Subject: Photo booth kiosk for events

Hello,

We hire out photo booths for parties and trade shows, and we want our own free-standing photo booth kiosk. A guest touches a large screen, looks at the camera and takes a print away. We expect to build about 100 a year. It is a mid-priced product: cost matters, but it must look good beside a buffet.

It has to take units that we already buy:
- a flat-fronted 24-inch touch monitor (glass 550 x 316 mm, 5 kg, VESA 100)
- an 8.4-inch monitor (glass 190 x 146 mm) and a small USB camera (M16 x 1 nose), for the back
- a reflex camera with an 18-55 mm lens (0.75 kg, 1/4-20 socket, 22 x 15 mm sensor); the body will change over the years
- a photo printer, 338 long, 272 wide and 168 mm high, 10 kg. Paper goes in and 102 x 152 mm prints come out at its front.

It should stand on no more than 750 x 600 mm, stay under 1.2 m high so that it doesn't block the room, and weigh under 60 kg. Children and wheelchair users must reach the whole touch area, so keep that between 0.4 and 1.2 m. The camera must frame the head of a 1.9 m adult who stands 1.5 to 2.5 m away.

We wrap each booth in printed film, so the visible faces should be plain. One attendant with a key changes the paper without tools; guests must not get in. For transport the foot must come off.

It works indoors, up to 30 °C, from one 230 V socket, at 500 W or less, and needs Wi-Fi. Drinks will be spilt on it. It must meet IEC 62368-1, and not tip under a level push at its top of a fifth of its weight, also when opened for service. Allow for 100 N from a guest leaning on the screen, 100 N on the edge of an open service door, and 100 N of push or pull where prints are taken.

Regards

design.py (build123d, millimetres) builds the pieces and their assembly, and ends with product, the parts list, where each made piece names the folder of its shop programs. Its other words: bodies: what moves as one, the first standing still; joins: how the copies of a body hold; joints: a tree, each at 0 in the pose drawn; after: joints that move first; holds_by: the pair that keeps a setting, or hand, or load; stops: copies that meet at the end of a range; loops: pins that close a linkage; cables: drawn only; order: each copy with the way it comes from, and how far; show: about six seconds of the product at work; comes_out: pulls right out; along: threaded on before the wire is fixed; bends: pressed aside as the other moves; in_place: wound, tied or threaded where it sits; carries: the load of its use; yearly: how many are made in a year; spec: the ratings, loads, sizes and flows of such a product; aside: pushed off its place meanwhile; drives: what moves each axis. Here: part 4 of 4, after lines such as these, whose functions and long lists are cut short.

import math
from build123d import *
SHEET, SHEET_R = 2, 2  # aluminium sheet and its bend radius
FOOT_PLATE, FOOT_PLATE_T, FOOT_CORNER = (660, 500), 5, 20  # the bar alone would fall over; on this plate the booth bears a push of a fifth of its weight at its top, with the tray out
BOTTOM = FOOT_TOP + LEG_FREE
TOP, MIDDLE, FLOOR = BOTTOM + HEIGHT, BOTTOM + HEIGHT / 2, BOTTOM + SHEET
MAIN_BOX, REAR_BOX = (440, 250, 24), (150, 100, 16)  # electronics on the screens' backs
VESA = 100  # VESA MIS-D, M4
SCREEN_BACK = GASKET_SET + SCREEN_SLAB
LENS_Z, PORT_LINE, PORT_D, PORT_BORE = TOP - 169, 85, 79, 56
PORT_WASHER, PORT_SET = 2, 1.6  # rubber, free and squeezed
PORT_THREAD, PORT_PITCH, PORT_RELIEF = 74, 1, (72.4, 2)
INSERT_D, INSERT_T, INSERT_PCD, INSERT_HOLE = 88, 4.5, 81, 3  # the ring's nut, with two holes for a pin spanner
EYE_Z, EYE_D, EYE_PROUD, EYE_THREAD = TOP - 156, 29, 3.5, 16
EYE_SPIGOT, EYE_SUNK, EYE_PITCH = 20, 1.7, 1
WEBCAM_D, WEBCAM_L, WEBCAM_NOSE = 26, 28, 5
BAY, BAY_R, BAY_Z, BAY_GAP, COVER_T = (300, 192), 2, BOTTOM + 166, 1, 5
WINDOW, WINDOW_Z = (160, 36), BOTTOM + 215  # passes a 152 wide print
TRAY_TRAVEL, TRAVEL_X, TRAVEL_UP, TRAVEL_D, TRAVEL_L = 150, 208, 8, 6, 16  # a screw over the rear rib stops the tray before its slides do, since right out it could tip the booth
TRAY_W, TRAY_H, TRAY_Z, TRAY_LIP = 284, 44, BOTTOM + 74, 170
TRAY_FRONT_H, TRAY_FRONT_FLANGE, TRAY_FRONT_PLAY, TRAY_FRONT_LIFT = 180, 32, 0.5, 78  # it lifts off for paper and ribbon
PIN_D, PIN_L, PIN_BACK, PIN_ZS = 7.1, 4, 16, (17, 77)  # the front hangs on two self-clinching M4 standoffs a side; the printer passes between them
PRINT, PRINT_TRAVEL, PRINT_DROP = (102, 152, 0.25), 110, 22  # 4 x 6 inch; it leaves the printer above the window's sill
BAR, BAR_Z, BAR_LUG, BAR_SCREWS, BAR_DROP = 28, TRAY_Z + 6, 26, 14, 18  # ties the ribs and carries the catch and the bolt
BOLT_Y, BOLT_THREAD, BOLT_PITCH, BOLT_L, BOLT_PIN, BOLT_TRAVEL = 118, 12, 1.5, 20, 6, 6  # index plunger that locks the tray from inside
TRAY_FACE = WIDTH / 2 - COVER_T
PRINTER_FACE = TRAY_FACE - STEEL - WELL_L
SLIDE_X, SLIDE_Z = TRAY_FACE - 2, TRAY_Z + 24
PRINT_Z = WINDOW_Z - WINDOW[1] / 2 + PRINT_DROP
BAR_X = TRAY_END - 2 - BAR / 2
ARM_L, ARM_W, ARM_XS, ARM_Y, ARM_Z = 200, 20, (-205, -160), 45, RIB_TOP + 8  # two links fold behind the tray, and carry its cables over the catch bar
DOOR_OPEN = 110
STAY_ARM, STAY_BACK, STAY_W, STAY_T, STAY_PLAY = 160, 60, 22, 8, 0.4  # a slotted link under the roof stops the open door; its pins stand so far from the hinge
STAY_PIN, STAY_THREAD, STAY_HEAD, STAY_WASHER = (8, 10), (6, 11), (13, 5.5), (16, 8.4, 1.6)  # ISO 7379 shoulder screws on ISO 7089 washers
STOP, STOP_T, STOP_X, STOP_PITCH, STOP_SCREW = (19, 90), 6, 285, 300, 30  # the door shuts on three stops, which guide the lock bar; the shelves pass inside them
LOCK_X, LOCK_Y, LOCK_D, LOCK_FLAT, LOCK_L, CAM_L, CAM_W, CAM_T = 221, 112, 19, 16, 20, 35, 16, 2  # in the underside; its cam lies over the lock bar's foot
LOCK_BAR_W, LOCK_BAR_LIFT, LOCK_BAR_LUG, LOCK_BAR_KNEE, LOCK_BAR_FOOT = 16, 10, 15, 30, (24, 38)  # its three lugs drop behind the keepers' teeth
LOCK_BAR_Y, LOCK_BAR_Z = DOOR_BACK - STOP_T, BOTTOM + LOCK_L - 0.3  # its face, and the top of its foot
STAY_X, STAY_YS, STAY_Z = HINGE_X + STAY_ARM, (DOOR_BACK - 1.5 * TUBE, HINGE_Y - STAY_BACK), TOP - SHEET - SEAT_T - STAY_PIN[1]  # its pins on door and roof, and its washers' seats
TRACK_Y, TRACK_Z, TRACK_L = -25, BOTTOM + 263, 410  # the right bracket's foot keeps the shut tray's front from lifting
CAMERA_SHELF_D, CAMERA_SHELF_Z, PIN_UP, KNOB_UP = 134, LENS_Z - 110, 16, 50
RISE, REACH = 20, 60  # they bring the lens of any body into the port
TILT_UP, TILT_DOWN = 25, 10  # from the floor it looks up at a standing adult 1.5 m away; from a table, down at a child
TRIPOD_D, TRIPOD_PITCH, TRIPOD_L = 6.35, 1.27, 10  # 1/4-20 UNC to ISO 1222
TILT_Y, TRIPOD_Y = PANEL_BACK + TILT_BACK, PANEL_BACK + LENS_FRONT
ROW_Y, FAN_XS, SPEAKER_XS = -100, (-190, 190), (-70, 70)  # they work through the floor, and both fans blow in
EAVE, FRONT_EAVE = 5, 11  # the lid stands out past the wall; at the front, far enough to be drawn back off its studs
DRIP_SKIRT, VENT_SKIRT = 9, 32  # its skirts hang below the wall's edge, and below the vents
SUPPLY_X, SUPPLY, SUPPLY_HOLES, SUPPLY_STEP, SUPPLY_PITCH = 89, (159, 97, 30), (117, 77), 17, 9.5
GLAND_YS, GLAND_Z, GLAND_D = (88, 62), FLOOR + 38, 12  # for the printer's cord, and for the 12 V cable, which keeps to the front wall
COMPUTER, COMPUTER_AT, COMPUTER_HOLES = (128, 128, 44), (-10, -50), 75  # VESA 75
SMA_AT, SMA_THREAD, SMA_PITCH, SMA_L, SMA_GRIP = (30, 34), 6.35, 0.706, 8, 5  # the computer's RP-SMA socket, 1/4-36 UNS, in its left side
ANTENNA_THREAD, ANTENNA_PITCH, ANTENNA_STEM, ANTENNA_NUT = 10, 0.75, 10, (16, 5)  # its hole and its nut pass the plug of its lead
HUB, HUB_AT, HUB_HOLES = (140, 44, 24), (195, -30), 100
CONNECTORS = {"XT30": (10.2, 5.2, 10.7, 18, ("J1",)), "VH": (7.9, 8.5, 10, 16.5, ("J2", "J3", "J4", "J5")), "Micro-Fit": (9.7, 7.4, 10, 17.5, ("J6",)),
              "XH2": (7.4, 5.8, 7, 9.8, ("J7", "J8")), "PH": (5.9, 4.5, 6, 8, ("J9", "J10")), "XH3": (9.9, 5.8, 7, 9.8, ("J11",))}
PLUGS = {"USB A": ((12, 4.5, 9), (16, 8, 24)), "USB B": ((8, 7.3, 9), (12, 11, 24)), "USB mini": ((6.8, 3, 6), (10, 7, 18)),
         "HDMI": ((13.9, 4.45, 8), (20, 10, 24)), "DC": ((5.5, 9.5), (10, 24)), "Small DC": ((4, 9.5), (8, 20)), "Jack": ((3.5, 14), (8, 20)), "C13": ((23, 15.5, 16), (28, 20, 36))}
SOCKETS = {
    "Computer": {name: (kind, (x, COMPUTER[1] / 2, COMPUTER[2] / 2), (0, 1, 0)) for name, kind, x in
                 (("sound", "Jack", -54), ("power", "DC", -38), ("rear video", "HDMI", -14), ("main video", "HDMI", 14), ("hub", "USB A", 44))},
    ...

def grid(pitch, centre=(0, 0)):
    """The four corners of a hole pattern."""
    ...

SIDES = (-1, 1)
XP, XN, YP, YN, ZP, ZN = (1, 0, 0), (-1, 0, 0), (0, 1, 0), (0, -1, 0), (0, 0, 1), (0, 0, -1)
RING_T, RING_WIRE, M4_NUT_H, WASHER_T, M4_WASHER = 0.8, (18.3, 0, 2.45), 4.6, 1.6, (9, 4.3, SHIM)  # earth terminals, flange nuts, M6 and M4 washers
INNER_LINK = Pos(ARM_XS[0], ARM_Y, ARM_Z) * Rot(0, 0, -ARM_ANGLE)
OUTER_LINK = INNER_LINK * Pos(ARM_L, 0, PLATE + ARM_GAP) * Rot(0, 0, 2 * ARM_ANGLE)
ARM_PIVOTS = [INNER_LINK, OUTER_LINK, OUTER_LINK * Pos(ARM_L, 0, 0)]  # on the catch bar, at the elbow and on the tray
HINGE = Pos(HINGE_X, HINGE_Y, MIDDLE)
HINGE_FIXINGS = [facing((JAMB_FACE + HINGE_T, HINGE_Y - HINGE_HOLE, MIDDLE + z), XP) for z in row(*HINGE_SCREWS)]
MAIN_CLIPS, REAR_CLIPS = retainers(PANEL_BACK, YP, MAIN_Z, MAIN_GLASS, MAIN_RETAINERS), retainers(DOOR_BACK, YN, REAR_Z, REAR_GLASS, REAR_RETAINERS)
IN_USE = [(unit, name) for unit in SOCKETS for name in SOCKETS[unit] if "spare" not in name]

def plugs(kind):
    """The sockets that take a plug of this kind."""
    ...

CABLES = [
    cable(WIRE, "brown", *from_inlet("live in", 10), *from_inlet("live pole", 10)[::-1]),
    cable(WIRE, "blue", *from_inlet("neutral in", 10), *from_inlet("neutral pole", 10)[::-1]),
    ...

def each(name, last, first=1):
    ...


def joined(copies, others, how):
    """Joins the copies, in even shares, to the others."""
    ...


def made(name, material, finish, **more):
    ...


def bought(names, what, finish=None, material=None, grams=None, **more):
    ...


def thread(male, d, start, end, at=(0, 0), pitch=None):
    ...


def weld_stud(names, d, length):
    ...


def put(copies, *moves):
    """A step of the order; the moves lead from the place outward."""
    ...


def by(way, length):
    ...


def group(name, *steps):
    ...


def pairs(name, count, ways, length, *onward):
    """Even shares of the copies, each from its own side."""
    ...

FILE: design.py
def end_angle(copy, k, way):
    """The steps that put an end angle on cross member k; its screws are tightened last, with the member on both tracks."""
    nuts, washers, screws = (each(f"End {part}", 2 * k, 2 * k - 1) for part in ("nut", "washer", "screw"))
    return [put(nuts, by(way, -10)), *[put(copies, by(way, 20)) for copies in (copy, washers, screws)]]


def plug_of(unit, name):
    kind = SOCKETS[unit][name][0]
    return f"{kind} plug-{plugs(kind).index((unit, name)) + 1}"


def plugs_on(unit):
    return [plug_of(*socket) for socket in IN_USE if socket[0] == unit]


def on_board(part):
    """The copies of the board's headers, or of their plugs."""
    return [copy for kind, (*_, names) in CONNECTORS.items() for copy in each(f"{kind} {part}", len(names))]


ALU, SECTION, TURNING, MILD, COLD_ROLLED = "aluminium 5052-H32", "aluminium 6063-T6", "aluminium 6061-T6", "mild steel S235", "steel DC01"
FOAM, RUBBER, STAINLESS, ACETAL = "foam", "rubber EPDM", "stainless steel 303", "acetal (POM)"
WHITE, BLACK, ZINC = "white paint", "black paint", "zinc steel"
SLIDE_UNIT, LOCK_UNIT = "ball slide with release lever, 35 x 450, opens 315, 20 kg", "keyed cam lock, barrel 19 x 20, cam 35 long"
CATCH_UNIT, FAN_UNIT = "magnetic catch, 46 long, 4 kg", "brushless fan motor with impeller, 80 x 80 x 25, 12 V 2.2 W, 64 m3/h"
HINGE_UNIT = "piano hinge 40 x 1.5, 660 long, aluminium with a stainless pin, opens 270 degrees, one leaf drilled"
BOLT_UNIT = "index plunger M12x1.5, pin 6, travel 6, with rest position"
MAIN_UNIT, REAR_UNIT = "flat-fronted touch monitor 24 inch, VESA 100, 12 V 30 W", "open-frame monitor 8.4 inch, 12 V 6 W"
CAMERA_UNIT, EYE_UNIT = "reflex camera 18 MP with 18-55 mm lens and DC coupler, 8 V 8 W", "USB camera with M16 x 1 nose, 5 V 1 W"
FAMILIES = {"XT30": "AMASS XT30, 2 poles, 15 A", "VH": "JST VH, 2 poles, 10 A", "Micro-Fit": "Molex Micro-Fit 3.0, 2 poles", "XH2": "JST XH, 2 poles", "PH": "JST PH, 2 poles", "XH3": "JST XH, 3 poles"}
ON_PANEL, ON_DOOR = (len(MAIN_CLIPS), 1), (len(MAIN_CLIPS + REAR_CLIPS), len(MAIN_CLIPS) + 1)  # last and first retainer
STAY_MIDDLE = STAY_Z + STAY_WASHER[2] + STAY_T / 2
OUT, BY_BAY = by(YP, 400), by(XP, 600)  # through the doorway, and through the bay

product = {
    "name": "Photo booth kiosk",
    "yearly": 100,
    "pieces": {
        **made("Foot plate", MILD, WHITE), **made("Foot bar", MILD, WHITE), **made("Leg", MILD, WHITE), **made("Leg plug", MILD, WHITE),
        **made("Socket flange", MILD, ZINC),
        **made("Band", ALU, WHITE), **made("Rim", SECTION, WHITE), **made("Front panel", ALU, WHITE), **made("Floor", ALU, WHITE),
        **made("Floor beam", ALU, WHITE), **made("Rib", ALU, WHITE), **made("Catch bar", ALU, "aluminium"), **made("Door stop", ALU, WHITE),
        **made("Wall bracket", ALU, WHITE), **made("Bolt boss", TURNING, "aluminium"), **made("Lock bar", MILD, ZINC),
        **made("Door", ALU, WHITE), **made("Door stile", SECTION, WHITE), **made("Door rail", SECTION, WHITE), **made("Door foam", FOAM, "black foam"),
        **made("Hinge jamb", TURNING, WHITE), **made("Stay lug", SECTION, WHITE), **made("Stay seat", SECTION, WHITE), **made("Door stay", ACETAL, "black plastic"), **made("Keeper", MILD, ZINC),
        **made("Main gasket", FOAM, "black foam"), **made("Rear gasket", FOAM, "black foam"), **made("Retainer", ALU, "aluminium"), **made("Screen bridge", ALU, "aluminium"),
        **made("Port ring", TURNING, WHITE, inside=BLACK, threads=[thread(True, PORT_THREAD, PORT_SET - PORT_RELIEF[1], -SHEET - INSERT_T, pitch=PORT_PITCH)]),
        **made("Port insert", TURNING, "aluminium", threads=[thread(False, PORT_THREAD, 0, -INSERT_T, pitch=PORT_PITCH)]), **made("Port washer", RUBBER, "black rubber"),
        **made("Lens collar", FOAM, "black foam"), **made("Rear ring", TURNING, WHITE),
        **made("Tray", COLD_ROLLED, BLACK), **made("Tray front", COLD_ROLLED, BLACK), **made("Print well", COLD_ROLLED, BLACK),
        **made("Bay cover", "acrylic", "black plastic"), **made("Printer buffer", FOAM, "black foam"), **made("Printer stop", COLD_ROLLED, BLACK), **made("Plug hood", ALU, "aluminium"), **made("Arm link", ALU, "aluminium"),
        **made("Track", SECTION, "aluminium"), **made("Camera shelf", ALU, "aluminium"), **made("Equipment shelf", ALU, "aluminium"),
        **made("Shelf end", ALU, "aluminium"), **made("Bridge end", ALU, "aluminium"), **made("Speaker gasket", FOAM, "black foam"),
        **made("Saddle", ALU, "aluminium"), **made("Cradle", ALU, "aluminium"), **made("Tilt pin", STAINLESS, "stainless steel"),
        **made("Camera mat", RUBBER, "black rubber"), **made("Fan guard", ALU, "aluminium"),
        **made("Guard wall", ALU, WHITE), **made("Guard sill", ALU, WHITE), **made("Mains guard", ALU, "aluminium"),
        **made("Control board", "FR4", "green plastic"),

        **bought("Main screen", MAIN_UNIT, "black paint", "steel", 4550,
                 threads=[{**thread(False, 4, 0, 0), "from": [x, SCREEN_BACK + MAIN_BOX[2], z], "to": [x, SCREEN_BACK + MAIN_BOX[2] - 8, z]} for x, z in grid((VESA, VESA))]),
        **bought("Main pane", MAIN_UNIT, "#17181a plastic", "glass", 400),
        **bought("Rear screen", REAR_UNIT, "black paint", "steel", 440),
        **bought("Rear pane", REAR_UNIT, "#17181a plastic", "glass", 60),
        **bought("Camera", CAMERA_UNIT, "black plastic", "PC", 740, threads=[thread(False, TRIPOD_D, 0, 7, pitch=TRIPOD_PITCH)]),
        **bought("Lens", CAMERA_UNIT, "#10141f plastic", "glass", 8),
        **bought("Rear camera", EYE_UNIT, "black paint", "aluminium", 30, threads=[thread(True, EYE_THREAD, 0, WEBCAM_NOSE, pitch=EYE_PITCH)]),
        **bought("Rear lens", EYE_UNIT, "#10141f plastic", "glass", 0.2),
        **bought("Printer", "dye-sublimation photo printer 4 x 6 inch, 230 V 300 W", "dark grey plastic", "ABS", 10000),
        **bought("Print", "photo paper 102 x 152", "white plastic", "card", 4, prop=True),
        **bought("Computer", "mini computer with Wi-Fi, 12 V 36 W", "dark grey paint", "aluminium", 600,
                 threads=[*[thread(False, 4, 0, 8, at) for at in grid((COMPUTER_HOLES, COMPUTER_HOLES))],
                          {**thread(True, SMA_THREAD, 0, 0, pitch=SMA_PITCH), "from": [-COMPUTER[0] / 2, *SMA_AT], "to": [-COMPUTER[0] / 2 - SMA_L, *SMA_AT]}]),
        **bought("Antenna", "panel-mount dome antenna for Wi-Fi, 2.4 and 5 GHz, 19 x 10, M10 x 0.75, with 0.75 m of RG-316 lead", "white plastic", "PC", 9,
                 threads=[thread(True, ANTENNA_THREAD, 0, ANTENNA_STEM, pitch=ANTENNA_PITCH)]),
        **bought("SMA plug", "RP-SMA plug on its coaxial lead", "nickel", "brass", 3, threads=[thread(False, SMA_THREAD, 0, -SMA_GRIP, pitch=SMA_PITCH)]), **bought("Stem nut", "ISO4035 M10x0.75"),
        **bought("Hub", "powered USB hub, 7 ports, 12 V 10 W", "black paint", "aluminium", 150, threads=[thread(False, 4, 0, 8, (side * HUB_HOLES / 2, 0)) for side in SIDES]),
        **bought("Power supply", "enclosed power supply 12 V 150 W, 12.5 A, 159 x 97 x 30", "aluminium", "aluminium", 480, threads=[thread(False, 3, 0, 2.5, at) for at in grid(SUPPLY_HOLES)]),
        **bought("Mains inlet", "IEC appliance inlet with switch and fuse, C14, 10 A, screwed", "black plastic", "PA6", 30),
        **bought("Terminal strip", "terminal strip, 3 poles, 2.5 mm2, 450 V, 24 A", "white plastic", "PA6", 6.6),
        **bought("Fan frame", FAN_UNIT, "black plastic", "pbt, glass-filled", 43.5),
        **bought("Fan rotor", FAN_UNIT, "dark grey plastic", "pbt, glass-filled, on a steel ring magnet", 30),
        **bought("Speaker", "loudspeaker, 66 square, 8 ohm, 5 W", "black paint", "steel", 138),
        **{f"{kind} plug": {"bought": f"moulded {kind} plug on its lead", "finish": "black plastic", "material": "PVC", "grams": 25 if kind == "C13" else 6} for kind in PLUGS},
        **{f"{kind} {part}": {"bought": f"board {part}, {family}", "finish": "white plastic", "material": "PA6", "grams": 0.5} for kind, family in FAMILIES.items() for part in ("header", "plug")},
        **bought("Earth terminal", "ring terminal M4 for 1.5 mm2", "tin", "copper", 0.8),
        **bought("Grommet", "split snap bushing grommet for a 25 mm hole", "black plastic", "PA6", 1.3, flexible=True),
        **bought("Cable clip", "nylon P-clip 12 mm, 10 wide, M4, black", "black plastic", "PA6", 1, flexible=True),
        **bought("Arm clip", "nylon P-clip 10 mm, 10 wide, M4, black", "black plastic", "PA6", 0.9, flexible=True),
        **bought("Printer strap", "hook-and-loop cinch strap 25 x 1000", "black plastic", "PA6 webbing", 22, flexible=True),
        **bought("Gland", "GLAND M12"),
        **bought("Gland nut", "hex lock nut M12x1.5, 15 across flats, 2.8 high", "nickel", "brass", 2.3, threads=[thread(False, GLAND_D, 0, 2.8, pitch=1.5)]),

        **bought("Cabinet rail", SLIDE_UNIT, ZINC, ZINC, 192), **bought("Drawer rail", SLIDE_UNIT, ZINC, ZINC, 145),
        **bought("Slide latch", SLIDE_UNIT, "blackened steel", "spring steel", 1, flexible=True),
        **bought("Catch housing", CATCH_UNIT, "white plastic", "abs", 3.3),
        **bought("Catch magnet", CATCH_UNIT, ZINC, "ferrite magnet between mild steel poles", 11.1),
        **bought("Bolt body", BOLT_UNIT, ZINC, ZINC, 16, threads=[thread(True, BOLT_THREAD, -1, -BOLT_L, pitch=BOLT_PITCH)]),
        **bought("Bolt plunger", BOLT_UNIT, "black plastic", "steel pin, blackened, with a pa6 knob", 16),
        **bought("Lock barrel", LOCK_UNIT, "chrome", "zinc die-cast", 20.8, threads=[thread(True, LOCK_D, 0, -LOCK_L, pitch=1)]),
        **bought("Lock plug", LOCK_UNIT, "chrome", "zinc die-cast", 17), **bought("Lock cam", LOCK_UNIT, ZINC, ZINC, 8.5),
        **bought("Lock nut", LOCK_UNIT, ZINC, ZINC, 3.2, threads=[thread(False, LOCK_D, 0, 3, pitch=1)]),
        **bought("Door leaf", HINGE_UNIT, WHITE, ALU, 65), **bought("Jamb leaf", HINGE_UNIT, WHITE, ALU, 102),
        **bought("Stay screw", "shoulder screw 8 x 10, M6, ISO 7379, 12.9", "blackened steel", "alloy steel 42CrMo4", 11.1, threads=[thread(True, 6, -2.6, -STAY_THREAD[1])]),
        **bought("Lock screw, Arm pivot", "shoulder screw 5 x 4, M4 x 5", "stainless steel", "stainless steel 303", 2.5, threads=[thread(True, 4, 0, -5)]),
        **bought("Arm washer", "nylon washer 5.3 x 10 x 0.8", "white plastic", "PA6", 0.05),
        **bought("Supply spacer", "aluminium round spacer M3 x 6, plain, outside 6", "aluminium", "aluminium", 0.33),
        **bought("Height knob, Reach knob", "star knob 32, M6x12 stud, DIN 6336", "black plastic", "PA6, steel stud", 15, threads=[thread(True, 6, 0, -12)]),
        **bought("Tilt knob", "star knob 25, M5x10 stud, DIN 6336", "black plastic", "PA6, steel stud", 8, threads=[thread(True, 5, 0, -10)]),
        **bought("Tripod screw", "knurled camera screw 1/4-20 UNC x 10", "stainless steel", "stainless steel 304", 17, threads=[thread(True, TRIPOD_D, -2, -TRIPOD_L, pitch=TRIPOD_PITCH)]),
        **bought("T-nut", "T-slot nut, slot 6, M6, steel", ZINC, "mild steel", 6.1, threads=[thread(False, 6, 0.9, -5)]),
        **bought("Retainer nut, Lead nut, Lip nut, Clip nut, Earth nut, Guard nut, Fan nut", "serrated flange nut M4, class 8, zinc plated", ZINC, "mild steel", 1.46, threads=[thread(False, 4, 0, M4_NUT_H)]),
        **bought("Door nut", "flange nut M5, smooth, class 8, zinc plated, DIN 6923", ZINC, "mild steel", 2.1, threads=[thread(False, 5, 0, 5)]),
        **weld_stud("Retainer stud, Lead stud", 4, 10), **weld_stud("Door stud", 5, 12),
        **bought("Pad", "FOOT 30x4"), **bought("Magnet", "MAGNET 10x3"), **bought("Pin clip", "DIN6799 4"),
        # The port's nut, the travel stop, the ear screw, the shoulder screws and the leg, hinge, guide, saddle, rib and tray screws go in with thread locker
        **bought("Foot screw", "ISO10642 M8x30"), **bought("Inlet screw", "ISO10642 M3x8"), **bought("Leg screw", "ISO4762 M8x25"),
        **bought("Height stop", "ISO4762 M6x8"), **bought("Shelf screw", "ISO4762 M6x10"), **bought("Guide screw, Saddle screw, Bridge screw", "ISO4762 M6x12"),
        **bought("Socket bolt, Travel stop", "ISO4762 M6x16"), **bought("Ear screw", "ISO4762 M4x5"), **bought("Hinge screw", "ISO7380 M4x10"),
        **bought("Strip screw", "ISO7380 M2.5x12"), **bought("Supply screw", "ISO7380 M3x10"), **bought("Board screw, Speaker screw, Catch screw", "ISO7380 M3x8"),
        **bought("Tray screw", "ISO7380 M4x5"), **bought("Rib screw, Track screw, Unit screw, Screen screw, Arm screw, End screw", "ISO7380 M4x8"),
        **bought("Bar screw", "ISO4017 M4x10"),
        **bought("Inlet nut, Catch nut", "CLINCH M3"), **bought("Rib nut, Bar nut, Tray nut, Bracket nut, Arm nut, End nut, Ear nut", "CLINCH M4"), **bought("Cradle nut", "CLINCH M5"), **bought("Beam nut, Guide nut, Saddle nut, Travel nut", "CLINCH M6"),
        **bought("Lip stud, Guard stud", "STUD M4x10"), **bought("Clip stud", "STUD M4x12"), **bought("Earth stud", "STUD M4x16"), **bought("Fan stud", "STUD M4x35"),
        **bought("Strip post", "STANDOFF M2.5x12"), **bought("Board post, Speaker post", "STANDOFF M3x8"), **bought("Front pin, Cover peg", "STANDOFF M4x4"), **bought("Arm post", "STANDOFF M4x12"),
        **bought("Shim, End washer, Ear washer", "ISO7089 M4"), **bought("Stay washer", "ISO7089 M8"), **bought("Tilt washer", "ISO7089 M5"), **bought("Height washer, Reach washer, Lead washer, Bridge washer, Travel washer", "ISO7089 M6"),
    },
    "bodies": {
        "frame": [],
        "door": ["Door-1", *each("Door stile", 2), *each("Door rail", 2), "Door leaf-1", "Stay lug-1", "Stay screw-1", "Stay washer-1", "Door foam-1", *each("Keeper", 3), *each("Door stud", 6), *each("Door nut", 6),
                 "Rear screen-1", "Rear pane-1", "Rear gasket-1", *each("Retainer", *ON_DOOR), *each("Retainer stud", *ON_DOOR), *each("Retainer nut", *ON_DOOR), *plugs_on("Rear screen"),
                 "Rear ring-1", "Rear camera-1", "Rear lens-1", *each("Lead stud", 2), *each("Lead washer", 2), *each("Lead nut", 2), "Cable clip-3", "Earth terminal-5"],
        "stay": ["Door stay-1"],
        "lock": ["Lock plug-1", "Lock cam-1"],
        "lock bar": ["Lock bar-1"],
        "tray bolt": ["Bolt plunger-1"],
        "tray": ["Tray-1", "Printer buffer-1", "Printer-1", *plugs_on("Printer"), *each("Printer stop", 2), "Printer strap-1", "Plug hood-1", "Ear nut-1", "Ear washer-1", "Ear screw-1", *each("Front pin", 4), "Lip stud-1", "Lip nut-1", "Earth terminal-6",
                 *each("Drawer rail", 2), *each("Slide latch", 2), *each("Tray screw", 6), *each("Tray nut", 6), "Arm nut-3", "Arm pivot-3", "Arm washer-3", "Arm post-4", "Arm clip-4", "Arm screw-4"],
        "inner link": ["Arm link-1", "Arm nut-2", "Arm pivot-2", "Arm washer-2", "Arm post-2", "Arm clip-2", "Arm screw-2"],
        "outer link": ["Arm link-2", "Arm post-3", "Arm clip-3", "Arm screw-3"],
        "tray front": ["Tray front-1", "Print well-1", "Bay cover-1", *each("Magnet", 4), *each("Cover peg", 2)],
        "print": ["Print-1"],
        "camera shelf": ["Camera shelf-1", "Shelf end-1", *each("End nut", 2), *each("End washer", 2), *each("End screw", 2),
                         *each("Guide nut", 2), *each("Guide screw", 2), *each("Height washer", 2), *each("Height knob", 2), *each("T-nut", 10, 9)],
        "saddle": ["Saddle-1", "Saddle screw-1", *each("Saddle nut", 2), "Reach washer-1", "Reach knob-1", *each("Tilt pin", 2), *each("Pin clip", 2)],
        "cradle": ["Cradle-1", "Cradle nut-1", "Tilt washer-1", "Tilt knob-1", "Camera mat-1", "Camera-1", "Lens-1", "Tripod screw-1", *plugs_on("Camera")],
        "left rotor": ["Fan rotor-1"],
        "right rotor": ["Fan rotor-2"],
    },
    "joins": [
        # Seams are TIG welded in a jig, the beam's tabs from below and the hinge's leaf in stitches; studs are shot by capacitor discharge, and the well and the printer's stops are spot welded
        *joined(each("Leg plug", 4), each("Leg", 2), "weld"),
        *joined(["Floor-1", "Floor beam-1", *each("Rim", 2), *each("Rib", 2), *each("Wall bracket", 2), "Stay seat-1"], ["Band-1"], "weld"),
        *joined(["Floor beam-1", *each("Rim", 2), *each("Rib", 2), "Guard wall-1", "Guard sill-1"], ["Floor-1"], "weld"), ["Guard sill-1", "Guard wall-1", "weld"],
        *joined([*each("Door stop", 3), "Hinge jamb-1"], ["Rim-2"], "weld"),
        *joined(["Rim-1", *each("Retainer stud", *ON_PANEL)], ["Front panel-1"], "weld"),
        *joined(["Door leaf-1", *each("Door stile", 2), *each("Door rail", 2), *each("Door stud", 6), *each("Retainer stud", *ON_DOOR), *each("Lead stud", 2)], ["Door-1"], "weld"),
        ["Stay lug-1", "Door rail-2", "weld"], *[[stile, rail, "weld"] for stile in each("Door stile", 2) for rail in each("Door rail", 2)],
        ["Print well-1", "Tray front-1", "weld"], ["Bolt boss-1", "Catch bar-1", "weld"], *joined(each("Printer stop", 2), ["Tray-1"], "weld"),
        *joined(each("Grommet", 2), ["Equipment shelf-1"], "snap"),
        *joined([*each("Fan stud", 8), *each("Speaker post", 8), *each("Strip post", 2), *each("Inlet nut", 2), *each("Earth stud", 2)], ["Floor-1"], "press"), *joined(each("Guard stud", 2), ["Guard sill-1"], "press"),
        *joined(each("Beam nut", 8), ["Floor beam-1"], "press"), *joined(each("Rib nut", 6), each("Rib", 2), "press"), *joined(each("Bar nut", 4), each("Rib", 2), "press"), ["Travel nut-1", "Rib-2", "press"], ["Ear nut-1", "Tray-1", "press"],
        *joined([*each("Tray nut", 6), *each("Front pin", 4), "Lip stud-1"], ["Tray-1"], "press"), *joined(each("Catch nut", 2), ["Catch bar-1"], "press"), *joined(each("Cover peg", 2), ["Tray front-1"], "press"),
        *joined(each("Arm nut", 3), ["Catch bar-1", "Arm link-1", "Tray-1"], "press"), *joined(each("Arm post", 4), ["Catch bar-1", *each("Arm link", 2), "Tray-1"], "press"),
        *joined([*each("Board post", 4), *each("Clip stud", 2)], ["Equipment shelf-1"], "press"), *joined(each("Guide nut", 2), ["Shelf end-1", "Camera shelf-1"], "press"),
        *joined(each("End nut", 6), ["Camera shelf-1", "Equipment shelf-1", "Screen bridge-1"], "press"),
        *joined(each("Saddle nut", 2), ["Saddle-1"], "press"), ["Cradle nut-1", "Cradle-1", "press"], *joined(each("Bracket nut", 8), each("Wall bracket", 2), "press"),
        *[[plug_of(unit, name), f"{unit}-1", "press"] for unit, name in IN_USE], *joined(on_board("plug"), on_board("header"), "press"),
        *joined(on_board("header"), ["Control board-1"], "solder"),
        *joined(each("Pad", 4), ["Foot plate-1"], "glue"), *joined(each("Magnet", 4), ["Bay cover-1"], "glue"),
        ["Door foam-1", "Door-1", "glue"], *joined(each("Speaker gasket", 2), ["Floor-1"], "glue"),

        ["Main gasket-1", "Front panel-1", "glue"], ["Rear gasket-1", "Door-1", "glue"], ["Lens collar-1", "Port insert-1", "glue"],
        ["Printer buffer-1", "Tray-1", "glue"], ["Plug hood-1", "Printer-1", "glue"], ["Camera mat-1", "Cradle-1", "glue"],
        *joined(each("Magnet", 4), ["Tray front-1"], "magnet"), ["Printer-1", "Tray-1", "rests"], ["Printer strap-1", "Printer-1", "tie"], ["Printer strap-1", "Tray-1", "tie"],
    ],
    "joints": [
        {"name": "camera height", "type": "slide", "on": "frame", "moves": "camera shelf", "at": [0, TRACK_Y, CAMERA_SHELF_Z], "axis": ZP, "range": [-RISE, RISE],
         "after": {"camera reach": 20}, "holds_by": ["Camera shelf-1", "Track-2"]},
        {"name": "camera reach", "type": "slide", "on": "camera shelf", "moves": "saddle", "at": [0, TRIPOD_Y, CAMERA_SHELF_Z], "axis": YP, "range": [0, REACH],
         "holds_by": ["Saddle-1", "Camera shelf-1"]},
        {"name": "camera tilt", "type": "hinge", "on": "saddle", "moves": "cradle", "at": [0, TILT_Y, LENS_Z], "axis": XP, "range": [-TILT_UP, TILT_DOWN],
         "holds_by": ["Cradle-1", "Saddle-1"]},
        {"name": "lock", "type": "hinge", "on": "frame", "moves": "lock", "at": [LOCK_X, LOCK_Y, BOTTOM], "axis": ZN, "range": [0, 90]},
        {"name": "lock bar", "type": "slide", "on": "frame", "moves": "lock bar", "at": [STOP_X, LOCK_BAR_Y, MIDDLE], "axis": ZP, "range": [0, LOCK_BAR_LIFT], "after": {"lock": 90}, "holds_by": "hand"},
        {"name": "door", "type": "hinge", "on": "frame", "moves": "door", "at": list(HINGE.position), "axis": ZP, "range": [0, DOOR_OPEN], "after": {"lock": 90, "lock bar": LOCK_BAR_LIFT}},
        {"name": "door stay", "type": "hinge", "on": "door", "moves": "stay", "at": [STAY_X, STAY_YS[0], STAY_MIDDLE], "axis": ZP},
        {"name": "tray bolt", "type": "slide", "on": "frame", "moves": "tray bolt", "at": [BAR_X, BOLT_Y, BAR_Z], "axis": ZP, "range": [0, BOLT_TRAVEL]},
        {"name": "tray", "type": "slide", "on": "frame", "moves": "tray", "at": [SLIDE_X, 0, SLIDE_Z], "axis": XP, "range": [0, TRAY_TRAVEL], "after": {"tray bolt": BOLT_TRAVEL}},
        {"name": "cable arm", "type": "hinge", "on": "frame", "moves": "inner link", "at": list(INNER_LINK.position), "axis": ZP},
        {"name": "cable arm elbow", "type": "hinge", "on": "inner link", "moves": "outer link", "at": list(OUTER_LINK.position), "axis": ZP},
        {"name": "tray front", "type": "slide", "on": "tray", "moves": "tray front", "at": [TRAY_FACE - PIN_BACK, 0, SLIDE_Z], "axis": ZP, "range": [0, TRAY_FRONT_LIFT],
         "after": {"tray bolt": BOLT_TRAVEL, "tray": TRAY_TRAVEL}, "comes_out": True, "holds_by": "hand"},
        {"name": "print", "type": "slide", "on": "tray", "moves": "print", "at": [PRINTER_FACE, 0, PRINT_Z], "axis": XP, "range": [0, PRINT_TRAVEL], "comes_out": True},
        *[{"name": f"{side} fan", "type": "hinge", "on": "frame", "moves": f"{side} rotor", "at": [x, ROW_Y, FLOOR], "axis": ZN} for side, x in zip(("left", "right"), FAN_XS)],
    ],
    "loops": [{"between": ["outer link", "tray"], "at": list(ARM_PIVOTS[2].position), "axis": ZP},
              {"between": ["stay", "frame"], "type": "slot", "at": [STAY_X, STAY_YS[1], STAY_MIDDLE], "axis": ZP, "along": YN}],
    "bends": [["Lens collar-1", "Camera-1"]],  # at full tilt the lens presses the foam aside by half its width
    "stops": [
        *[{"joint": "camera height", "at": at, "between": [end, f"Height stop-{k}"]}
          for k, (end, at) in enumerate([(end, at) for end in ("Shelf end-1", "Camera shelf-1") for at in (-RISE, RISE)], 1)],
        {"joint": "camera reach", "at": 0, "between": ["Saddle screw-1", "Camera shelf-1"]},
        {"joint": "camera reach", "at": REACH, "between": ["Reach knob-1", "Camera shelf-1"]},
        {"joint": "camera tilt", "at": -TILT_UP, "between": ["Tilt knob-1", "Saddle-1"]},
        {"joint": "camera tilt", "at": TILT_DOWN, "between": ["Tilt knob-1", "Saddle-1"]},
        *[{"joint": "lock bar", "at": at, "between": ["Lock bar-1", "Lock screw-1"]} for at in (0, LOCK_BAR_LIFT)],
        {"joint": "door", "at": 0, "between": ["Door-1", "Door stop-2"]},
        {"joint": "door", "at": DOOR_OPEN, "between": ["Door stay-1", "Stay screw-2"]},
        {"joint": "tray", "at": 0, "between": ["Tray-1", "Catch magnet-1"]},
        {"joint": "tray", "at": TRAY_TRAVEL, "between": ["Ear screw-1", "Travel stop-1"]},
        {"joint": "tray front", "at": 0, "between": ["Tray front-1", "Front pin-2"]},
    ],
    # The fans are the only motors outside the printer and the camera; every other axis is set by hand
    "drives": [{"joint": f"{name} fan", "by": [f"Fan frame-{k}", f"Fan rotor-{k}"], "rated": 0.003, "peak": 0.006, "speed": 18000, "brake": False} for k, name in ((1, "left"), (2, "right"))],
    "cables": CABLES,
    "order": [
        # The shell is welded and coated
        put("Floor-1"),
        put([*each("Fan stud", 8), *each("Speaker post", 8), *each("Strip post", 2), *each("Earth stud", 2)], by(ZN, 40)),
        put([*each("Inlet nut", 2), "Guard wall-1"], by(ZP, 30)),
        group("sill", put("Guard sill-1"), put(each("Guard stud", 2), by(YN, 15))), put("@sill", by(YP, 40)),
        group("band", put("Band-1"), put("Stay seat-1", by(ZN, 20))), put("@band", by(ZP, 100)),
        group("beam", put("Floor beam-1"), put(each("Beam nut", 8), by(ZN, 30))), put("@beam", by(ZP, 70), OUT),
        group("left bracket", put("Wall bracket-1"), put(each("Bracket nut", 4), by(XN, 15))), put("@left bracket", by(XP, 20), OUT),
        group("right bracket", put("Wall bracket-2"), put(each("Bracket nut", 8, 5), by(XP, 15))), put("@right bracket", by(XN, 20), OUT),
        group("front rib", put("Rib-1"), put([*each("Rib nut", 3), *each("Bar nut", 2)], by(YN, 10))), put("@front rib", by(YN, 50)),
        group("rear rib", put("Rib-2"), put([*each("Rib nut", 6, 4), *each("Bar nut", 4, 3)], by(YP, 10)), put("Travel nut-1", by(YN, 10))), put("@rear rib", by(YP, 50)),
        group("rear rim", put("Rim-2"), put([*each("Door stop", 3), "Hinge jamb-1"], by(YN, 20))), put("@rear rim", by(YP, 30)),
        group("front", put("Rim-1"), put("Front panel-1", by(YP, 20)), put(each("Retainer stud", *ON_PANEL), by(YP, 20))), put("@front", by(YN, 30)),
        # The floor's equipment
        put(each("Socket flange", 2), by(ZP, 150), OUT),
        put(each("Socket bolt", 8), by(ZP, 150), OUT),
        put(["Fan frame-1", "Fan rotor-1"], by(ZP, 150), OUT), put(["Fan frame-2", "Fan rotor-2"], by(ZP, 150), OUT),
        put(each("Fan guard", 2), by(ZP, 150), OUT), put(each("Fan nut", 8), by(ZP, 150), OUT),
        put(each("Speaker gasket", 2), by(ZP, 150), OUT), put(each("Speaker", 2), by(ZP, 150), OUT), put(each("Speaker screw", 8), by(ZP, 40)),
        put(each("Gland", 2), by(XN, 20), by(ZP, 150), OUT), put(each("Gland nut", 2), by(XP, 15), by(ZP, 150), OUT),
        put("Antenna-1", by(ZN, 20)), put("Stem nut-1", by(ZP, 150), OUT),
        put("Mains inlet-1", by(ZN, 40)), put(each("Inlet screw", 2), by(ZN, 15)),
        put("Terminal strip-1", by(ZP, 150), OUT), put(each("Strip screw", 2), by(ZP, 150), OUT),
        put(each("Supply spacer", 4), by(ZP, 150), OUT), put("Power supply-1", by(ZP, 150), OUT), put(each("Supply screw", 4), by(ZN, 10)),
        put(["Earth terminal-1", "Earth terminal-3"], by(ZP, 20)), put(["Earth nut-1", "Earth nut-3"], by(ZP, 20)),
        put(["Earth terminal-2", "Earth terminal-4"], by(ZP, 20)), put(["Earth nut-2", "Earth nut-4"], by(ZP, 20)),
        put("Mains guard-1", by(YP, FRONT_EAVE - SHEET_R - 0.5), by(ZP, DRIP_SKIRT - 1), OUT), put(each("Guard nut", 2), by(YP, 40)),
        put("Lock barrel-1", by(ZN, 30)), put("Lock nut-1", by(ZP, 25)), put("Lock plug-1", by(ZN, 30)),
        # The stand, with the body lying on its side: each leg goes in by itself, and the foot goes on last; the leg screws are tightened after the foot's
        *[step for k in (1, 2) for step in (group(f"leg {k}", put(f"Leg-{k}"), put(f"Leg plug-{2 * k - 1}", by(ZN, 25)), put(f"Leg plug-{2 * k}", by(ZP, 25))), put(f"@leg {k}", by(ZN, 50)))],
        put(each("Leg screw", 2), by(ZP, 150), OUT),
        put("Foot bar-1", by(ZN, 20)), put("Foot plate-1", by(ZN, 20)), put(each("Foot screw", 2), by(ZN, 40)), put(each("Pad", 4), by(ZN, 10)),
        group("catch", put("Catch bar-1"), put(["Bolt boss-1", "Arm nut-1"], by(ZP, 10)), put([*each("Catch nut", 2), "Arm post-1"], by(ZN, 20)), put(["Catch housing-1", "Catch magnet-1"], by(ZP, 20)),
              put([*each("Catch screw", 2), "Arm clip-1"], by(ZP, 20)), put(["Bolt body-1", "Bolt plunger-1"], by(ZP, 30)), put("Arm screw-1", by(ZP, 20))),
        put("@catch", by(ZP, 80), OUT), put(each("Shim", 10, 7), by(ZP, 100), OUT), *pairs("Bar screw", 4, (YP, YN), 12, by(XN, 25), by(ZP, 100), OUT),
        group("arm", put("Arm link-1"), put("Arm nut-2", by(ZP, 10)), put("Arm link-2", by(ZP, 10)), put(each("Arm post", 3, 2), by(ZN, 25)),
              put(["Arm washer-2", *each("Arm clip", 3, 2)], by(ZP, 20)), put(["Arm pivot-2", *each("Arm screw", 3, 2)], by(ZP, 20))),
        put("@arm", by(ZP, 40), OUT), put("Arm washer-1", by(ZP, 40), OUT), put("Arm pivot-1", by(ZP, 40), OUT),
        # The front
        put("Port washer-1", by(YN, 10)), put("Port ring-1", by(YN, 10)), put("Port insert-1", OUT), put("Lens collar-1", OUT),
        put("Main gasket-1", by(YP, 20), by(XN, 6), OUT),
        put(each("Retainer", *ON_PANEL), OUT), put(each("Retainer nut", *ON_PANEL), by(YP, 15)),
        # Tracks and shelves
        group("left track", put("Track-1"), put([f"T-nut-{k}" for k in (1, 2, 5, 6, 9, 11, 12)], by(ZP, TRACK_L))), put("@left track", by(XP, 30), OUT),
        group("right track", put("Track-2"), put([f"T-nut-{k}" for k in (3, 4, 7, 8, 10, 13, 14)], by(ZP, TRACK_L))), put("@right track", by(XN, 30), OUT),
        *pairs("Track screw", 8, (XP, XN), 40, OUT), *pairs("Height stop", 4, (XP, XN), 40, OUT),
        # The main screen goes in, and is changed, from the front; the bridge is set to it once
        group("bridge", put("Screen bridge-1"), *end_angle("Bridge end-1", 3, YP)), put("@bridge", OUT), put(["Main screen-1", "Main pane-1"], by(YN, 80)), put(each("Screen screw", 4), OUT),
        *pairs("Bridge washer", 4, (XP, XN), 30, OUT), *pairs("Bridge screw", 4, (XP, XN), 30, OUT),
        group("rack", put("Equipment shelf-1"), put([*each("Board post", 4), *each("Clip stud", 2)], by(ZN, 25)), *end_angle("Shelf end-2", 2, ZP), put(each("Grommet", 2), by(ZP, 10)),
              group("board", put("Control board-1"), put(on_board("header"), by(ZP, 10))), put("@board", by(ZP, 70)),
              put(["Computer-1", "Hub-1", *each("Cable clip", 2)], by(ZP, 70)), put(each("Unit screw", 6), by(ZN, 25)),
              put([*each("Board screw", 4), *each("Clip nut", 2), *on_board("plug")], by(ZP, 20)),
              put([plug_of("Hub", "computer"), plug_of("Hub", "power")], by(XN, 15)), put([*plugs_on("Computer"), *plugs_on("Hub")[2:]], by(YP, 18))),
        put("@rack", OUT), *pairs("Shelf screw", 4, (XP, XN), 20, OUT), put(plugs_on("Main screen"), by(YP, 20)), put("SMA plug-1", by(XN, 10), by(ZP, 40), OUT),
        group("mount", put("Camera shelf-1"), *end_angle("Shelf end-1", 1, ZP), *pairs("Guide nut", 2, (XP, XN), 10),
              group("saddle", put("Saddle-1"), put(each("Saddle nut", 2), by(ZP, 50)), put("Saddle screw-1", by(ZP, 50)),
                    group("cradle", put("Cradle-1"), put("Cradle nut-1", by(XN, 10)), put("Camera mat-1", by(ZP, 10)), put(["Camera-1", "Lens-1"], by(ZP, 20)),
                          put("Tripod screw-1", by(ZN, 50)), put(plugs_on("Camera"), by(XP, 15))),
                    put("@cradle", by(ZP, 60)), *pairs("Tilt pin", 2, (XN, XP), 15), put(each("Pin clip", 2), by(ZN, 10)),
                    put("Tilt washer-1", by(XP, 10)), put("Tilt knob-1", by(XP, 15))),
              put("@saddle", by(ZP, 80)), put("Reach washer-1", by(ZN, 25)), put("Reach knob-1", by(ZN, 25))),
        put("@mount", OUT), *pairs("Guide screw", 2, (XP, XN), 30, OUT), *pairs("Height washer", 2, (XP, XN), 30, OUT), *pairs("Height knob", 2, (XP, XN), 30, OUT),
        # The door
        put("Travel washer-1", OUT), put("Travel washer-2", OUT), put("Travel stop-1", OUT),
        put("Lock bar-1", by(ZP, 10), by(XN, 25), OUT), put(each("Lock screw", 3), by(YN, 10), by(ZP, 15), by(XN, 60), OUT),
        group("door", put("Door-1"), put(["Door leaf-1", "Jamb leaf-1"], by(YN, 20)), put(each("Door stile", 2), by(YN, 20)), put(each("Door rail", 2), by(YN, 20)),
              put(["Stay lug-1", *each("Door stud", 6), *each("Retainer stud", *ON_DOOR), *each("Lead stud", 2)], by(YN, 30)),
              put([*each("Keeper", 3), "Door foam-1", "Rear gasket-1", *each("Lead washer", 2)], by(YN, 20)), put(["Rear screen-1", "Rear pane-1"], by(YN, 30)),
              put([*each("Retainer", *ON_DOOR), "Cable clip-3", "Earth terminal-5"], by(YN, 30)),
              put([*each("Door nut", 6), *each("Retainer nut", *ON_DOOR), *each("Lead nut", 2), *plugs_on("Rear screen")], by(YN, 30)),
              put("Rear ring-1", by(YP, 10)), put(["Rear camera-1", "Rear lens-1"], by(YN, 30)),
              put("Stay washer-1", by(ZP, 30)), put("Door stay-1", by(ZP, 30)), put("Stay screw-1", by(ZP, 30))),
        {**put("@door", OUT), "aside": {"Lock bar-1": by(ZP, LOCK_BAR_LIFT)}},
        *[put(f"Hinge screw-{k}", by(XP, 12), by(YN, 60), by(ZP, BAY_Z - place.position.Z), BY_BAY) for k, place in enumerate(HINGE_FIXINGS, 1)],
        group("stay pin", put("Stay screw-2"), put("Stay washer-2", by(ZP, 25))), put("@stay pin", by(ZN, 600), BY_BAY),
        put("Lock cam-1", by(ZP, 150), BY_BAY),
        # The printer's tray
        *pairs("Cabinet rail", 2, (YP, YN), 8, BY_BAY), put(each("Shim", 6), by(ZP, 40)), *pairs("Rib screw", 6, (YP, YN), 15),
        group("tray", put("Tray-1"), *pairs("Tray nut", 6, (YP, YN), 10), put("Ear nut-1", by(YN, 10)),
              *pairs("Front pin", 4, (YN, YP), 10), put("Lip stud-1", by(XP, 15)), put([*each("Printer stop", 2), "Arm nut-3"], by(ZP, 20)), put("Arm post-4", by(ZN, 20)),
              put("Earth terminal-6", by(XN, 15)), put("Lip nut-1", by(XN, 15)), put("Arm clip-4", by(ZP, 20)), put("Arm screw-4", by(ZP, 20)),
              put(["Drawer rail-1", "Slide latch-1"], by(YN, 20)), put(["Drawer rail-2", "Slide latch-2"], by(YP, 20)),
              *pairs("Tray screw", 6, (YN, YP), 15), put("Printer buffer-1", by(ZP, 50)),
              put("Printer-1", by(ZP, 200)), {"put": ["Printer strap-1"], "in_place": "threaded"}, put(plugs_on("Printer"), by(XN, 25)), put("Plug hood-1", by(ZP, 20)),
              group("tray front", put("Tray front-1"), put(["Print well-1", *each("Cover peg", 2)], by(XN, 30))), put("@tray front", by(ZP, 200))),
        {**put("@tray", by(XP, 500)), "aside": {"Bolt plunger-1": by(ZP, BOLT_TRAVEL)}},
        *[put(copy, by(ZP, 35), by(XN, 15), by(YP, (TRAY_W + BAY[0]) / 4 - 1 - ARM_Y), BY_BAY) for copy in ("Arm washer-3", "Arm pivot-3")],
        put("Ear washer-1", by(ZP, 45), BY_BAY), put("Ear screw-1", by(YP, 6), by(ZP, 45), by(YN, 3.2), BY_BAY),
        group("cover", put("Bay cover-1"), put(each("Magnet", 4), by(XN, 10))), put("@cover", by(XP, 20)),
        put("Print-1", by(XP, 200)),
    ],
    "show": [
        {"move": {"lock": 90}, "seconds": 0.2},
        {"move": {"lock bar": LOCK_BAR_LIFT}, "seconds": 0.15},
        {"move": {"door": DOOR_OPEN}, "seconds": 0.6},
        {"move": {"tray bolt": BOLT_TRAVEL, "camera reach": REACH}, "seconds": 0.3},
        {"move": {"tray": TRAY_TRAVEL, "camera height": RISE}, "seconds": 0.6},
        {"move": {"tray front": TRAY_FRONT_LIFT, "camera height": -RISE}, "seconds": 0.4},
        {"move": {"tray front": 0, "camera height": 0}, "seconds": 0.4},
        {"move": {"tray": 0, "camera reach": 0}, "seconds": 0.6},
        {"move": {"tray bolt": 0, "camera tilt": TILT_DOWN}, "seconds": 0.3},
        {"move": {"camera tilt": -TILT_UP}, "seconds": 0.4},
        {"move": {"door": 0, "camera tilt": 0}, "seconds": 0.6},
        {"move": {"lock bar": 0}, "seconds": 0.15},
        {"move": {"lock": 0}, "seconds": 0.2},
        {"light": True, "seconds": 0.4},
        {"move": {"print": PRINT_TRAVEL, "left fan": 720, "right fan": 720}, "seconds": 1.2},
    ],
    "carries": [{"on": ["Main screen-1"], "newtons": 100, "way": YP}],  # a guest who leans on the touch screen
    "spec": {
        "size": [*FOOT_PLATE, TOP], "volts": 230, "watts": 500,
        # A hand on the open door, and a pull and a push at the window
        "loads": [{"joint": "door", "newtons": 100}, *[{"on": "Tray front-1", "newtons": 100, "way": way, "at": [TRAY_FACE, 0, WINDOW_Z + WINDOW[1] / 2]} for way in (XP, XN)]],
        "grams": 47000,
    },
}
